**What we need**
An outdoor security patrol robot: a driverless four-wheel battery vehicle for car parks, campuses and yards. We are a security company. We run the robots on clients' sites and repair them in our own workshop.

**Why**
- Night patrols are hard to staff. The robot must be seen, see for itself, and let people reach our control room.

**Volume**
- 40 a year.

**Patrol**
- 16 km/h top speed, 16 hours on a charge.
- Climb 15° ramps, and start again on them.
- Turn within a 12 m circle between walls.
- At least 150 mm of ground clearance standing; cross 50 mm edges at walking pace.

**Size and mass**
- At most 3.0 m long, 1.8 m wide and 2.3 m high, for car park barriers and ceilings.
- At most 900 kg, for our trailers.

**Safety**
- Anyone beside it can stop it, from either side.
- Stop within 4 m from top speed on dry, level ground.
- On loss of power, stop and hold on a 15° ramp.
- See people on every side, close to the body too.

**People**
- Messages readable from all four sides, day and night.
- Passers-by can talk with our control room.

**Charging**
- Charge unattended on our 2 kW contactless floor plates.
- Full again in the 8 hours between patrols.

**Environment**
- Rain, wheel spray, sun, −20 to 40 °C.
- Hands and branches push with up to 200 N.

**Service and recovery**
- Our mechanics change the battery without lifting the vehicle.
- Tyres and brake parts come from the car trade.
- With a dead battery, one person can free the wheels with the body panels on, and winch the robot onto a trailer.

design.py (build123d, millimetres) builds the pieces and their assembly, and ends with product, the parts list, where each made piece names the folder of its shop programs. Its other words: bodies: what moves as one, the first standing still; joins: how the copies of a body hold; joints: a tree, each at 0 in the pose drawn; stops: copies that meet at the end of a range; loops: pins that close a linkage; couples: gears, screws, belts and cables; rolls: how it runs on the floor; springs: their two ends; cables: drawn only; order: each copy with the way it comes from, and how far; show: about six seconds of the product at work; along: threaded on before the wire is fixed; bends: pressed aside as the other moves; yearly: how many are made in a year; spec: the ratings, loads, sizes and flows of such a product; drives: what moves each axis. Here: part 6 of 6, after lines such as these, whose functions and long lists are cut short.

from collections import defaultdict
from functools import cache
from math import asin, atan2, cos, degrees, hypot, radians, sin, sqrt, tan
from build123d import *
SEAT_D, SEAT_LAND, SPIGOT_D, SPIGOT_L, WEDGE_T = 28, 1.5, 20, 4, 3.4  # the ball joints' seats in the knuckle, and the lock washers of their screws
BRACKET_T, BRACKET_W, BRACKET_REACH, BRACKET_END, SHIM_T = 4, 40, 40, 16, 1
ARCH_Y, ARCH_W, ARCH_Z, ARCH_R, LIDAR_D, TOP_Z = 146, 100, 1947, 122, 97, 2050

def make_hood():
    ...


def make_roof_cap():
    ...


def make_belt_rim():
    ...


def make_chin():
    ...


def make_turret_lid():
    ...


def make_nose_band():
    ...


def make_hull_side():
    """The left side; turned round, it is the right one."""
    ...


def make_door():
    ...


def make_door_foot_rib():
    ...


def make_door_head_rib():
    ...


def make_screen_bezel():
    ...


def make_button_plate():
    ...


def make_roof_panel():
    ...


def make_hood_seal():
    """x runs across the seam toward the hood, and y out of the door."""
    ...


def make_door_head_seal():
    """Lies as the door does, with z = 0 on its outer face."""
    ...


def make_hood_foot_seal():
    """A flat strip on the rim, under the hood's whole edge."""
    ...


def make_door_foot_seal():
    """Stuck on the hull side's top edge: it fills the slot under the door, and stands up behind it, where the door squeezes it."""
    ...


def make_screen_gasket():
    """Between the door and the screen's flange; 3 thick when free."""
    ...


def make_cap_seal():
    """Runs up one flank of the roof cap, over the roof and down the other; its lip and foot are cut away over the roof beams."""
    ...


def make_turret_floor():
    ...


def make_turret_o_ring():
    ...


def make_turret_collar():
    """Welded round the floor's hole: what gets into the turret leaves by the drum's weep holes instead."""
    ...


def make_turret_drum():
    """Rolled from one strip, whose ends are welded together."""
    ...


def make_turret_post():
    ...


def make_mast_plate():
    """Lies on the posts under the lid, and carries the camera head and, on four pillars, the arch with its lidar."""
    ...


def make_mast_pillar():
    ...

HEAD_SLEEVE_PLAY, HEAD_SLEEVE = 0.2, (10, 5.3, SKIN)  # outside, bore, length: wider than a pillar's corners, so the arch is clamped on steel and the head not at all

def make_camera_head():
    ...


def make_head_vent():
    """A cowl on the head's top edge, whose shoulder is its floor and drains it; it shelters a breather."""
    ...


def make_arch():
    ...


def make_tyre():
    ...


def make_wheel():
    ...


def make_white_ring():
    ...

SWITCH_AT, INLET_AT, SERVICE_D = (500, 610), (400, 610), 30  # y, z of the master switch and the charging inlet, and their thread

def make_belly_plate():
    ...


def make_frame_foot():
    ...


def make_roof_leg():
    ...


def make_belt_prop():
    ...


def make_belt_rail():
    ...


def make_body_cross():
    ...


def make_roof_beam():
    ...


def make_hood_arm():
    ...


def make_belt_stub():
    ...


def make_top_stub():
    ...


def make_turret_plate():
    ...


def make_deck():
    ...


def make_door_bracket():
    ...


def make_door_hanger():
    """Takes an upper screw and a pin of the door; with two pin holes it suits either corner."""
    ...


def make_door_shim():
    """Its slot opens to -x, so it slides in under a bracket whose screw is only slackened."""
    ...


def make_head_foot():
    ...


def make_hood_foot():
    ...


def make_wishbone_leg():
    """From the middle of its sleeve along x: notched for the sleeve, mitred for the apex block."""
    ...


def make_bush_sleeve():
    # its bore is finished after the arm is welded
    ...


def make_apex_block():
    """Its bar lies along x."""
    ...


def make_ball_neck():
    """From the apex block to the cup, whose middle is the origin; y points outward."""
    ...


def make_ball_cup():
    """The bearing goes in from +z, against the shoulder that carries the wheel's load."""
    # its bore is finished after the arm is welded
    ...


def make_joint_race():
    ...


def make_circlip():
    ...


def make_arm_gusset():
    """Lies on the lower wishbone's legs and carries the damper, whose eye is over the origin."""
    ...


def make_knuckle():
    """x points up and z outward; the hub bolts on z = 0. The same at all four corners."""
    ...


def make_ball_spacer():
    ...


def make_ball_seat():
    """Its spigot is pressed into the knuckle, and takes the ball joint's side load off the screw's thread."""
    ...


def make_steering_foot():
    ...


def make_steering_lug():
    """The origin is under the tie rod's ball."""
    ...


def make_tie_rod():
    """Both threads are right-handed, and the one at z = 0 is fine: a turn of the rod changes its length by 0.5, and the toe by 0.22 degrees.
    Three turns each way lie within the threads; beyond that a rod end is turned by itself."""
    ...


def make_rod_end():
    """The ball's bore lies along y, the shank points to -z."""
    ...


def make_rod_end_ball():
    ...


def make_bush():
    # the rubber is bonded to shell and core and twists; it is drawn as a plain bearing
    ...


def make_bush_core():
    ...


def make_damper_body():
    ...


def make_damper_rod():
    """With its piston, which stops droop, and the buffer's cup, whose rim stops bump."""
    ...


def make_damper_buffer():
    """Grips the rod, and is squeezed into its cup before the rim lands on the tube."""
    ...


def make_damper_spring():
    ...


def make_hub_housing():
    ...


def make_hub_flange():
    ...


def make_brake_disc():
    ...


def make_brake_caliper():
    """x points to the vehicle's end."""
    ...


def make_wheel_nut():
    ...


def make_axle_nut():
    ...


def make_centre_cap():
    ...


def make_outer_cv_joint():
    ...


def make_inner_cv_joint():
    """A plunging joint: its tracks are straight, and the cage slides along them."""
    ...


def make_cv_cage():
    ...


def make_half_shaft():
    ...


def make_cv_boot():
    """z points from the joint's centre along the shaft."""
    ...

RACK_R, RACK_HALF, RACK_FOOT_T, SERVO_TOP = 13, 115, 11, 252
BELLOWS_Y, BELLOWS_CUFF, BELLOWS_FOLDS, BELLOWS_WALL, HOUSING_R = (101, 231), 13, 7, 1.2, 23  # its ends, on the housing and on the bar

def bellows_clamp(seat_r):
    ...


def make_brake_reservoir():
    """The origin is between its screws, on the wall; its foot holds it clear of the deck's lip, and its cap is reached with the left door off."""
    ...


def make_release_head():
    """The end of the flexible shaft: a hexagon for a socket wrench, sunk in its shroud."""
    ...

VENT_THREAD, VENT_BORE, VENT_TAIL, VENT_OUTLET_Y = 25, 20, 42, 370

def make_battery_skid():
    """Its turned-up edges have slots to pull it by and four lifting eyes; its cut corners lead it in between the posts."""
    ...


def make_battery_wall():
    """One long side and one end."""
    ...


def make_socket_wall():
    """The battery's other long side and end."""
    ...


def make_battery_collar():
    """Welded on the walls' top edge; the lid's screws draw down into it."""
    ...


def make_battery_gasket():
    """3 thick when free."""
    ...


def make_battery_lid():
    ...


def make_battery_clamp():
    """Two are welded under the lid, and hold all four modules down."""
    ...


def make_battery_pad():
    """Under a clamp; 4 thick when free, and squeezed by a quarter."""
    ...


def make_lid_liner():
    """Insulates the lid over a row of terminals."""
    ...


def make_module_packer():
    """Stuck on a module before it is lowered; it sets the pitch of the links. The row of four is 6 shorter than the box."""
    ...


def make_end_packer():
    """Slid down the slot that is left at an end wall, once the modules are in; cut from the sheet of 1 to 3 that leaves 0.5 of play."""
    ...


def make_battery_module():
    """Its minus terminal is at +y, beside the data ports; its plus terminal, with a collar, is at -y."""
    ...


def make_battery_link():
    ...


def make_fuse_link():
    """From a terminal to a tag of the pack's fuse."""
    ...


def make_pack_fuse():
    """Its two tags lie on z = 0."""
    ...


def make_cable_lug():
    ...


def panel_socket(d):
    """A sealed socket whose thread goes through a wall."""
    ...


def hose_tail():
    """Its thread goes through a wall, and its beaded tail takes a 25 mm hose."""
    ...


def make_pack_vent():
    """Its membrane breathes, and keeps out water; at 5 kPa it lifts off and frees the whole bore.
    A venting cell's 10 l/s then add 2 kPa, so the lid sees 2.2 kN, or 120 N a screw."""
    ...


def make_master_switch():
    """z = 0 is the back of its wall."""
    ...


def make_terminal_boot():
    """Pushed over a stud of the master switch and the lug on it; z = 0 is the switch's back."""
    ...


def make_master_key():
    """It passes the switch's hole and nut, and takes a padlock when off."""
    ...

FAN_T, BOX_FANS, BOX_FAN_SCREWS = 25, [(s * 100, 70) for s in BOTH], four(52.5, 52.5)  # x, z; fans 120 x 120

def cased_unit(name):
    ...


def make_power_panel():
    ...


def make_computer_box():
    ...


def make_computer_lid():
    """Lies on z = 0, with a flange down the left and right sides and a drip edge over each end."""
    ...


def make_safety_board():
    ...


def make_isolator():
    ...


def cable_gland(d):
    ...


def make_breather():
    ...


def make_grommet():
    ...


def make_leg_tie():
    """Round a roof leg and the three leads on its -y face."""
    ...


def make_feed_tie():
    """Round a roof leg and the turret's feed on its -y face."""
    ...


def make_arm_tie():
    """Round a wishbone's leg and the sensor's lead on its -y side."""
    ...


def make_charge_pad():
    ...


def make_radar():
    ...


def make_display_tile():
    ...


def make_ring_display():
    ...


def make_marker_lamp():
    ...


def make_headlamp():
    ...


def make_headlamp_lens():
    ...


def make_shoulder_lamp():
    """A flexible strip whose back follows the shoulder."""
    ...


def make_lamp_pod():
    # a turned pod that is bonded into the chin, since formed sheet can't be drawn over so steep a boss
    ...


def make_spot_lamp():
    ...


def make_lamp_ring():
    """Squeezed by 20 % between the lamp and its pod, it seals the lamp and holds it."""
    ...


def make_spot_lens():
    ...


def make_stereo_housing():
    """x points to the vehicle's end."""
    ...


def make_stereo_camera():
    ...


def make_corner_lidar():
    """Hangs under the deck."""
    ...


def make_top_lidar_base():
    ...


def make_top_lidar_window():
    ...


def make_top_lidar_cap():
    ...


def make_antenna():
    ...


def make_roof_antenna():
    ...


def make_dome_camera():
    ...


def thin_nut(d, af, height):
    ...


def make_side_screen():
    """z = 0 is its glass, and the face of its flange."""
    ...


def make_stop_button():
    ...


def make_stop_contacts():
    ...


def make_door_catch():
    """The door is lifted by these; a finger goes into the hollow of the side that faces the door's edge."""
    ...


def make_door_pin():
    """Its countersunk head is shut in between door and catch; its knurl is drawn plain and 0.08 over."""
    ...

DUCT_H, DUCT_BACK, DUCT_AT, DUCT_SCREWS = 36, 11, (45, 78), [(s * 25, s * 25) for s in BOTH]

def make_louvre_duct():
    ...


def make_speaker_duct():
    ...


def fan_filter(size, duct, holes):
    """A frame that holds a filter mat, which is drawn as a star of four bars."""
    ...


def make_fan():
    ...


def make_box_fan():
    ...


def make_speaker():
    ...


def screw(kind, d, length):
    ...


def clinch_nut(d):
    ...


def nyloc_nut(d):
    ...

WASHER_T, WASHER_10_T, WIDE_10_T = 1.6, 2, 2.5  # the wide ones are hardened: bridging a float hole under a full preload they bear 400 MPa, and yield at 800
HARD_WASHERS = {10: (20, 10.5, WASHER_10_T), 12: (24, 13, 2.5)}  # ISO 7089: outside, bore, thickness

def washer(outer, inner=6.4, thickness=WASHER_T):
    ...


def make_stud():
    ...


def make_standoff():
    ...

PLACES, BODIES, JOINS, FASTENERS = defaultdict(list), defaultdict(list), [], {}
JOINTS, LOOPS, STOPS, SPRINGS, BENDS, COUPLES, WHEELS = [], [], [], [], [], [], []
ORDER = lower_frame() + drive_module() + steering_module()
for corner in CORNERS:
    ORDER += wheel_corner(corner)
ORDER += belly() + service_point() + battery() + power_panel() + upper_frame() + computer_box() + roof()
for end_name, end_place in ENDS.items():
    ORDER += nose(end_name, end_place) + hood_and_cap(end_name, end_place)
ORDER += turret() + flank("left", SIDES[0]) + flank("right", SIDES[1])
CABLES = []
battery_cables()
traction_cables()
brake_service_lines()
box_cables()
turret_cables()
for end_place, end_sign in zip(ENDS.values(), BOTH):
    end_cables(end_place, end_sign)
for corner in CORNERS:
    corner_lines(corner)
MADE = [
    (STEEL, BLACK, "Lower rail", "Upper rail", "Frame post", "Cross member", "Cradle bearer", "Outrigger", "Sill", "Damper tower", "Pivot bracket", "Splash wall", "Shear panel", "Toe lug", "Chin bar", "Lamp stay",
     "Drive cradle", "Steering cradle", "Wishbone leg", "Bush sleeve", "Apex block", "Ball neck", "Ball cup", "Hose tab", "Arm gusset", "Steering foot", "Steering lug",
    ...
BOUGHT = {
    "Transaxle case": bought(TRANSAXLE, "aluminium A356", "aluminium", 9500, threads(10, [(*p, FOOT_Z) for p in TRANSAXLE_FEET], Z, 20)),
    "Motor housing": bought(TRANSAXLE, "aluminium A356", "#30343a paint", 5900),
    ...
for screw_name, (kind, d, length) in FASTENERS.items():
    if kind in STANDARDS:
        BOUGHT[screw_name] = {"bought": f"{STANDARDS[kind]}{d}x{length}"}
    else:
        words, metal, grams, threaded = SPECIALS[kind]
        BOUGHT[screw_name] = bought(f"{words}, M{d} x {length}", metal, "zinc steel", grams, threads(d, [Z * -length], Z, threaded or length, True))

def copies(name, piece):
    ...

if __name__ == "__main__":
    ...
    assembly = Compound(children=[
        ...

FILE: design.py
        *copies("Housing clamp", bellows_clamp(HOUSING_R)),  # Housing clamp
        *copies("Bar clamp", bellows_clamp(RACK_R)),  # Bar clamp
        *copies("Apex block", make_apex_block()),  # Apex block
        *copies("Wishbone leg", make_wishbone_leg()),  # Wishbone leg
        *copies("Bush sleeve", make_bush_sleeve()),  # Bush sleeve
        *copies("Bush", make_bush()),  # Bush
        *copies("Bush core", make_bush_core()),  # Bush core
        *copies("Pivot shim", washer(19, 13, SHIM_T)),  # Pivot shim
        *copies("Hex bolt M12x80", screw(*FASTENERS["Hex bolt M12x80"])),  # Hex bolt M12x80
        *copies("Nyloc nut M12", nyloc_nut(12)),  # Nyloc nut M12
        *copies("Arm gusset", make_arm_gusset()),  # Arm gusset
        *copies("Ball neck", make_ball_neck()),  # Ball neck
        *copies("Ball cup", make_ball_cup()),  # Ball cup
        *copies("Joint race", make_joint_race()),  # Joint race
        *copies("Joint ball", make_rod_end_ball()),  # Joint ball
        *copies("Circlip", make_circlip()),  # Circlip
        *copies("Damper body", make_damper_body()),  # Damper body
        *copies("Damper rod", make_damper_rod()),  # Damper rod
        *copies("Front spring", make_damper_spring()),  # Front spring
        *copies("Damper buffer", make_damper_buffer()),  # Damper buffer
        *copies("Arm tie", make_arm_tie()),  # Arm tie
        *copies("Steering foot", make_steering_foot()),  # Steering foot
        *copies("Steering lug", make_steering_lug()),  # Steering lug
        *copies("Knuckle", make_knuckle()),  # Knuckle
        *copies("Ball seat", make_ball_seat()),  # Ball seat
        *copies("Cap screw M10x40", screw(*FASTENERS["Cap screw M10x40"])),  # Cap screw M10x40
        *copies("Hub housing", make_hub_housing()),  # Hub housing
        *copies("Hub flange", make_hub_flange()),  # Hub flange
        *copies("Cap screw M12x45", screw(*FASTENERS["Cap screw M12x45"])),  # Cap screw M12x45
        *copies("Hard washer M10", washer(*HARD_WASHERS[10])),  # Hard washer M10
        *copies("Hard washer M12", washer(*HARD_WASHERS[12])),  # Hard washer M12
        *copies("Brake disc", make_brake_disc()),  # Brake disc
        *copies("Brake caliper", make_brake_caliper()),  # Brake caliper
        *copies("Ball spacer", make_ball_spacer()),  # Ball spacer
        *copies("Wedge washer", washer(23, 15.2, WEDGE_T)),  # Wedge washer
        *copies("Cap screw M14x60", screw(*FASTENERS["Cap screw M14x60"])),  # Cap screw M14x60
        *copies("Tie rod", make_tie_rod()),  # Tie rod
        *copies("Lock nut M14 fine", thin_nut(14, 21, 7)),  # Lock nut M14 fine
        *copies("Rod end fine", make_rod_end()),  # Rod end fine
        *copies("Rod end ball fine", make_rod_end_ball()),  # Rod end ball fine
        *copies("Lock nut M14", thin_nut(14, 21, 7)),  # Lock nut M14
        *copies("Rod end", make_rod_end()),  # Rod end
        *copies("Rod end ball", make_rod_end_ball()),  # Rod end ball
        *copies("Cap screw M14x50", screw(*FASTENERS["Cap screw M14x50"])),  # Cap screw M14x50
        *copies("Wheel", make_wheel()),  # Wheel
        *copies("Tyre", make_tyre()),  # Tyre
        *copies("Centre cap", make_centre_cap()),  # Centre cap
        *copies("White ring", make_white_ring()),  # White ring
        *copies("Wheel nut", make_wheel_nut()),  # Wheel nut
        *copies("Rear spring", make_damper_spring()),  # Rear spring
        *copies("Inner CV joint", make_inner_cv_joint()),  # Inner CV joint
        *copies("Outer CV joint", make_outer_cv_joint()),  # Outer CV joint
        *copies("Half shaft", make_half_shaft()),  # Half shaft
        *copies("CV cage", make_cv_cage()),  # CV cage
        *copies("CV boot", make_cv_boot()),  # CV boot
        *copies("Axle nut", make_axle_nut()),  # Axle nut
        *copies("Belly plate", make_belly_plate()),  # Belly plate
        *copies("Charge pad", make_charge_pad()),  # Charge pad
        *copies("Vent outlet", hose_tail()),  # Vent outlet
        *copies("Gland nut M25", thin_nut(VENT_THREAD, 29, 6)),  # Gland nut M25
        *copies("Wide washer M6", washer(18)),  # Wide washer M6
        *copies("Button screw M6x20", screw(*FASTENERS["Button screw M6x20"])),  # Button screw M6x20
        *copies("Master switch", make_master_switch()),  # Master switch
        *copies("Master key", make_master_key()),  # Master key
        *copies("Gland nut M30", thin_nut(SERVICE_D, 36, 6)),  # Gland nut M30
        *copies("Charge inlet", panel_socket(SERVICE_D)),  # Charge inlet
        *copies("Terminal boot", make_terminal_boot()),  # Terminal boot
        *copies("Release head", make_release_head()),  # Release head
        *copies("Brake reservoir", make_brake_reservoir()),  # Brake reservoir
        *copies("Battery skid", make_battery_skid()),  # Battery skid
        *copies("Battery collar", make_battery_collar()),  # Battery collar
        *copies("Socket wall", make_socket_wall()),  # Socket wall
        *copies("Battery wall", make_battery_wall()),  # Battery wall
        *copies("Battery lid", make_battery_lid()),  # Battery lid
        *copies("Battery gasket", make_battery_gasket()),  # Battery gasket
        *copies("Battery clamp", make_battery_clamp()),  # Battery clamp
        *copies("Battery pad", make_battery_pad()),  # Battery pad
        *copies("Lid liner", make_lid_liner()),  # Lid liner
        *copies("Battery module", make_battery_module()),  # Battery module
        *copies("Module packer", make_module_packer()),  # Module packer
        *copies("End packer", make_end_packer()),  # End packer
        *copies("Battery link", make_battery_link()),  # Battery link
        *copies("Fuse link", make_fuse_link()),  # Fuse link
        *copies("Pack fuse", make_pack_fuse()),  # Pack fuse
        *copies("Nyloc nut M8", nyloc_nut(8)),  # Nyloc nut M8
        *copies("Pack vent", make_pack_vent()),  # Pack vent
        *copies("Cap screw M8x16", screw(*FASTENERS["Cap screw M8x16"])),  # Cap screw M8x16
        *copies("Power socket", panel_socket(20)),  # Power socket
        *copies("Gland nut M20", thin_nut(20, 26, 6)),  # Gland nut M20
        *copies("Data socket", panel_socket(16)),  # Data socket
        *copies("Gland nut M16", thin_nut(16, 22, 6)),  # Gland nut M16
        *copies("Cable lug", make_cable_lug()),  # Cable lug
        *copies("Wide washer M10", washer(30, 10.5, WIDE_10_T)),  # Wide washer M10
        *copies("Cap screw M10x20", screw(*FASTENERS["Cap screw M10x20"])),  # Cap screw M10x20
        *copies("Power panel", make_power_panel()),  # Power panel
        *copies("Motor controller", cased_unit("Motor controller")),  # Motor controller
        *copies("Main contactor", cased_unit("Main contactor")),  # Main contactor
        *copies("Fuse box", cased_unit("Fuse box")),  # Fuse box
        *copies("Charger", cased_unit("Charger")),  # Charger
        *copies("Converter 24 V", cased_unit("Converter 24 V")),  # Converter 24 V
        *copies("Converter 12 V", cased_unit("Converter 12 V")),  # Converter 12 V
        *copies("Battery monitor", cased_unit("Battery monitor")),  # Battery monitor
        *copies("Steering fuse", cased_unit("Steering fuse")),  # Steering fuse
        *copies("Belt rail", make_belt_rail()),  # Belt rail
        *copies("Roof beam", make_roof_beam()),  # Roof beam
        *copies("Roof leg", make_roof_leg()),  # Roof leg
        *copies("Frame foot", make_frame_foot()),  # Frame foot
        *copies("Belt prop", make_belt_prop()),  # Belt prop
        *copies("Hood arm", make_hood_arm()),  # Hood arm
        *copies("Belt stub", make_belt_stub()),  # Belt stub
        *copies("Top stub", make_top_stub()),  # Top stub
        *copies("Body cross", make_body_cross()),  # Body cross
        *copies("Turret plate", make_turret_plate()),  # Turret plate
        *copies("Leg tie", make_leg_tie()),  # Leg tie
        *copies("Feed tie", make_feed_tie()),  # Feed tie
        *copies("Computer box", make_computer_box()),  # Computer box
        *copies("Standoff M3", make_standoff()),  # Standoff M3
        *copies("Box fan", make_box_fan()),  # Box fan
        *copies("Box filter", fan_filter(120, 115.6, BOX_FAN_SCREWS)),  # Box filter
        *copies("Cap screw M4x40", screw(*FASTENERS["Cap screw M4x40"])),  # Cap screw M4x40
        *copies("Nyloc nut M4", nyloc_nut(4)),  # Nyloc nut M4
        *copies("Clinch nut M5", clinch_nut(5)),  # Clinch nut M5
        *copies("Autonomy computer", cased_unit("Autonomy computer")),  # Autonomy computer
        *copies("Video computer", cased_unit("Video computer")),  # Video computer
        *copies("Ethernet switch", cased_unit("Ethernet switch")),  # Ethernet switch
        *copies("Inertial unit", cased_unit("Inertial unit")),  # Inertial unit
        *copies("Cellular router", cased_unit("Cellular router")),  # Cellular router
        *copies("Vehicle controller", cased_unit("Vehicle controller")),  # Vehicle controller
        *copies("Audio amplifier", cased_unit("Audio amplifier")),  # Audio amplifier
        *copies("LED controller", cased_unit("LED controller")),  # LED controller
        *copies("Fuse block", cased_unit("Fuse block")),  # Fuse block
        *copies("Button screw M4x10", screw(*FASTENERS["Button screw M4x10"])),  # Button screw M4x10
        *copies("Safety board", make_safety_board()),  # Safety board
        *copies("Cap screw M3x6", screw(*FASTENERS["Cap screw M3x6"])),  # Cap screw M3x6
        *copies("Isolator", make_isolator()),  # Isolator
        *copies("Nyloc nut M6", nyloc_nut(6)),  # Nyloc nut M6
        *copies("Computer lid", make_computer_lid()),  # Computer lid
        *copies("Button screw M5x8", screw(*FASTENERS["Button screw M5x8"])),  # Button screw M5x8
        *copies("Roof panel", make_roof_panel()),  # Roof panel
        *copies("Shoulder lamp", make_shoulder_lamp()),  # Shoulder lamp
        *copies("Door head seal", make_door_head_seal()),  # Door head seal
        *copies("Deck", make_deck()),  # Deck
        *copies("Nose band", make_nose_band()),  # Nose band
        *copies("Clinch nut M6", clinch_nut(6)),  # Clinch nut M6
        *copies("Grommet", make_grommet()),  # Grommet
        *copies("Display tile", make_display_tile()),  # Display tile
        *copies("Button screw M4x6", screw(*FASTENERS["Button screw M4x6"])),  # Button screw M4x6
        *copies("Corner lidar", make_corner_lidar()),  # Corner lidar
        *copies("Countersunk screw M4x12", screw(*FASTENERS["Countersunk screw M4x12"])),  # Countersunk screw M4x12
        *copies("End hub", cased_unit("End hub")),  # End hub
        *copies("Radar", make_radar()),  # Radar
        *copies("Button screw M6x16", screw(*FASTENERS["Button screw M6x16"])),  # Button screw M6x16
        *copies("Chin", make_chin()),  # Chin
        *copies("Lamp pod", make_lamp_pod()),  # Lamp pod
        *copies("Button screw M6x12", screw(*FASTENERS["Button screw M6x12"])),  # Button screw M6x12
        *copies("Spot lamp", make_spot_lamp()),  # Spot lamp
        *copies("Spot lens", make_spot_lens()),  # Spot lens
        *copies("Lamp ring", make_lamp_ring()),  # Lamp ring
        *copies("Belt rim", make_belt_rim()),  # Belt rim
        *copies("Hood foot seal", make_hood_foot_seal()),  # Hood foot seal
        *copies("Front marker lamp", make_marker_lamp()),  # Front marker lamp
        *copies("Button screw M4x8", screw(*FASTENERS["Button screw M4x8"])),  # Button screw M4x8
        *copies("Headlamp", make_headlamp()),  # Headlamp
        *copies("Headlamp lens", make_headlamp_lens()),  # Headlamp lens
        *copies("Hood", make_hood()),  # Hood
        *copies("Hood foot", make_hood_foot()),  # Hood foot
        *copies("Stereo camera", make_stereo_camera()),  # Stereo camera
        *copies("Stereo housing", make_stereo_housing()),  # Stereo housing
        *copies("Tapping screw 4.2x16", screw(*FASTENERS["Tapping screw 4.2x16"])),  # Tapping screw 4.2x16
        *copies("Hood seal", make_hood_seal()),  # Hood seal
        *copies("Roof cap", make_roof_cap()),  # Roof cap
        *copies("Cap seal", make_cap_seal()),  # Cap seal
        *copies("Roof antenna", make_roof_antenna()),  # Roof antenna
        *copies("Antenna nut", thin_nut(16, 22, 6)),  # Antenna nut
        *copies("Louvre duct", make_louvre_duct()),  # Louvre duct
        *copies("Louvre filter", fan_filter(60, 57, DUCT_SCREWS)),  # Louvre filter
        *copies("Fan", make_fan()),  # Fan
        *copies("Tapping screw 3.5x38", screw(*FASTENERS["Tapping screw 3.5x38"])),  # Tapping screw 3.5x38
        *copies("Speaker duct", make_speaker_duct()),  # Speaker duct
        *copies("Speaker", make_speaker()),  # Speaker
        *copies("Tapping screw 3.5x9.5", screw(*FASTENERS["Tapping screw 3.5x9.5"])),  # Tapping screw 3.5x9.5
        *copies("Rear marker lamp", make_marker_lamp()),  # Rear marker lamp
        *copies("Turret floor", make_turret_floor()),  # Turret floor
        *copies("Turret drum", make_turret_drum()),  # Turret drum
        *copies("Turret collar", make_turret_collar()),  # Turret collar
        *copies("Turret O-ring", make_turret_o_ring()),  # Turret O-ring
        *copies("Turret post", make_turret_post()),  # Turret post
        *copies("Ring display", make_ring_display()),  # Ring display
        *copies("Turret hub", cased_unit("Turret hub")),  # Turret hub
        *copies("Countersunk screw M4x16", screw(*FASTENERS["Countersunk screw M4x16"])),  # Countersunk screw M4x16
        *copies("Arch", make_arch()),  # Arch
        *copies("Top lidar base", make_top_lidar_base()),  # Top lidar base
        *copies("Top lidar window", make_top_lidar_window()),  # Top lidar window
        *copies("Top lidar cap", make_top_lidar_cap()),  # Top lidar cap
        *copies("Camera head", make_camera_head()),  # Camera head
        *copies("Head sleeve", washer(*HEAD_SLEEVE)),  # Head sleeve
        *copies("Antenna", make_antenna()),  # Antenna
        *copies("Cable gland M20", cable_gland(20)),  # Cable gland M20
        *copies("Head vent", make_head_vent()),  # Head vent
        *copies("Breather", make_breather()),  # Breather
        *copies("Head foot", make_head_foot()),  # Head foot
        *copies("Dome camera", make_dome_camera()),  # Dome camera
        *copies("Camera nut", thin_nut(64, 72, 8)),  # Camera nut
        *copies("Mast pillar", make_mast_pillar()),  # Mast pillar
        *copies("Turret lid", make_turret_lid()),  # Turret lid
        *copies("Mast plate", make_mast_plate()),  # Mast plate
        *copies("Button screw M5x16", screw(*FASTENERS["Button screw M5x16"])),  # Button screw M5x16
        *copies("Button screw M6x25", screw(*FASTENERS["Button screw M6x25"])),  # Button screw M6x25
        *copies("Hull side", make_hull_side()),  # Hull side
        *copies("Door foot seal", make_door_foot_seal()),  # Door foot seal
        *copies("Door shim", make_door_shim()),  # Door shim
        *copies("Button plate", make_button_plate()),  # Button plate
        *copies("Stop button", make_stop_button()),  # Stop button
        *copies("Stop contacts", make_stop_contacts()),  # Stop contacts
        *copies("Door bracket", make_door_bracket()),  # Door bracket
        *copies("Door hanger", make_door_hanger()),  # Door hanger
        *copies("Screen bezel", make_screen_bezel()),  # Screen bezel
        *copies("Stud M4", make_stud()),  # Stud M4
        *copies("Door", make_door()),  # Door
        *copies("Door foot rib", make_door_foot_rib()),  # Door foot rib
        *copies("Door head rib", make_door_head_rib()),  # Door head rib
        *copies("Door pin", make_door_pin()),  # Door pin
        *copies("Door catch", make_door_catch()),  # Door catch
        *copies("Side screen", make_side_screen()),  # Side screen
        *copies("Screen gasket", make_screen_gasket()),  # Screen gasket
        *copies("Security screw M6x16", screw(*FASTENERS["Security screw M6x16"])),  # Security screw M6x16
    ])

WHEEL_SPEED = 830  # degrees a second at 16 km/h
product = {
    "name": "Outdoor security patrol robot",
    "yearly": 40,
    "pieces": {**{name: {"folder": name.lower().replace(" ", "_"), "material": material, "finish": finish} for material, finish, *names in MADE for name in names}, **BOUGHT},
    "bodies": dict(BODIES),
    "joins": JOINS,
    "joints": JOINTS,
    "loops": LOOPS,
    "stops": STOPS,
    "springs": SPRINGS,
    "bends": BENDS,
    "couples": COUPLES,
    # 30 N m rated and 50 N m peak, through 25:1 at 95 %. A slope of 15 degrees asks 680 N m, and 810 to start on it at 0.5 m/s2
    # The brake spring gives 800 N at the end of its stroke: 25 bar, 350 N m at each of the four wheels, or 0.55 g; 15 degrees ask 160 N m a wheel, and a grip of 0.27
    "drives": [{"joint": "differential", "by": ["Motor stator-1", "Motor rotor-1"], "rated": 710, "peak": 1180, "speed": WHEEL_SPEED, "brake": True},
               {"joint": "steering", "by": ["Steering stator-1", "Steering rotor-1"], "rated": 3000, "peak": 5000, "speed": 65, "brake": True},
               {"joint": "brake", "by": ["Brake actuator-1", "Brake pushrod-1"], "rated": 2000, "peak": 3000, "speed": 80}],
    "rolls": {"along": [1, 0, 0], "wheels": WHEELS, "driven_by": "rear left wheel"},

    # Supply rails, all under 60 V and insulated from the frame
    #   51.2 V 160 A: four battery modules in series, with a 200 A fuse between the middle two, and the pack's two sockets;
    #     plus runs through the master switch and minus through the monitor's shunt to the fuse box, in 35 mm2
    #     main fuse 160 A: the contactor, and behind it the motor controller and, through the steering fuse (25 A, 2 x 4 mm2), the steering servo
    #     branches: charger 40 A (2 x 6 mm2, fed by the pad or the wired inlet), 24 V converter 25 A (2 x 4 mm2), 12 V converter 15 A (2 x 2.5 mm2)
    #   24 V 40 A: converter; its fused outputs feed the brake actuator (20 A, 2 x 2.5 mm2), the two end hubs (10 A, 2 x 1.5 mm2),
    #     the turret hub (15 A, 2 x 2.5 mm2; it takes 8 A), and the fuse block (25 A, 2 x 4 mm2; it takes 15 A, and 17 with the loudspeakers),
    #     which has a way for each 24 V unit and fan in the computer box; 27 A in all, and 39 A while the brake actuator draws back
    #   12 V 40 A: converter; its fused outputs (15 A, 2 x 1.5 mm2) feed the LED controller, and through the end hubs the display tiles, lamps and radars
    #   12 V 15 A: the turret hub's converter; a lead to each ring display (2.5 A, 2 x 0.75 mm2) and shoulder lamp
    #   the side screens draw 1.5 A each from the video computer's fused outputs, through cores in their cables
    # Drivers and inputs
    #   traction motor (peaks of 140 A from the battery and 240 A in the phases): motor controller behind the contactor, three 35 mm2 phases; its encoder: a shielded lead to the controller
    #   steering servo with its encoder and holding brake (25 A peak), and brake actuator (12 A peak): drivers of their own, each with a supply lead and the CAN bus of the vehicle controller
    #   contactor coil (0.4 A), the steering's torque enable, and the clutch that holds the four wheel brakes off (0.5 A): the safety board's first pair of relays, one lead each
    #   the motor controller's safe torque off: a lead from the same pair, with a core from each relay, so that traction is cut in two ways;
    #     the contactor's mirror contact: two more cores in its lead, which both channels read back before they close again
    #   parking brake (2.1 A): its second pair, which the vehicle controller may also open by itself
    #   stop buttons: two channels each to the safety board. A stop, a missed heartbeat or a loss of power cuts traction and steering,
    #     and lets the spring apply all four wheel brakes; the parking brake follows 1.5 s later, or at once without power
    #   battery modules: a data chain to the battery monitor, which is on the CAN bus with the charger and the motor controller
    #   the brake fluid's level switch: a lead to the vehicle controller
    #   wheel sensors and radars: leads to their end hub, which has a CAN lead from the vehicle controller
    #   corner lidars, stereo cameras, louvre fans, tiles and lamps: leads to their end hub, whose trunk goes to the Ethernet switch
    #   loudspeakers: a lead each from the audio amplifier; antenna: one coaxial lead to the cellular router, and one to the satellite receiver in the inertial unit;
    #     roof antennas: a coaxial lead each to the router
    #   top lidar, dome cameras, ring displays and shoulder lamps: leads to the turret hub, whose trunk goes to the Ethernet switch
    "cables": CABLES,
    "order": ORDER,
    "show": [{"light": True, "seconds": 0.5},
             {"move": {"differential": 200}, "seconds": 2},
             {"move": {"steering": -60}, "seconds": 1.2},
             {"move": {"steering": 60}, "seconds": 2},
             {"move": {"steering": 0, "front right suspension": 9}, "seconds": 1},
             {"move": {"front right suspension": 0, "rear right suspension": 9}, "seconds": 0.8},
             {"move": {"rear right suspension": 0, "brake": 20}, "seconds": 0.6}],
    "spec": {"size": [2636, 1624, TOP_Z], "grams": 816000, "volts": 51.2, "run_hours": 16},
}
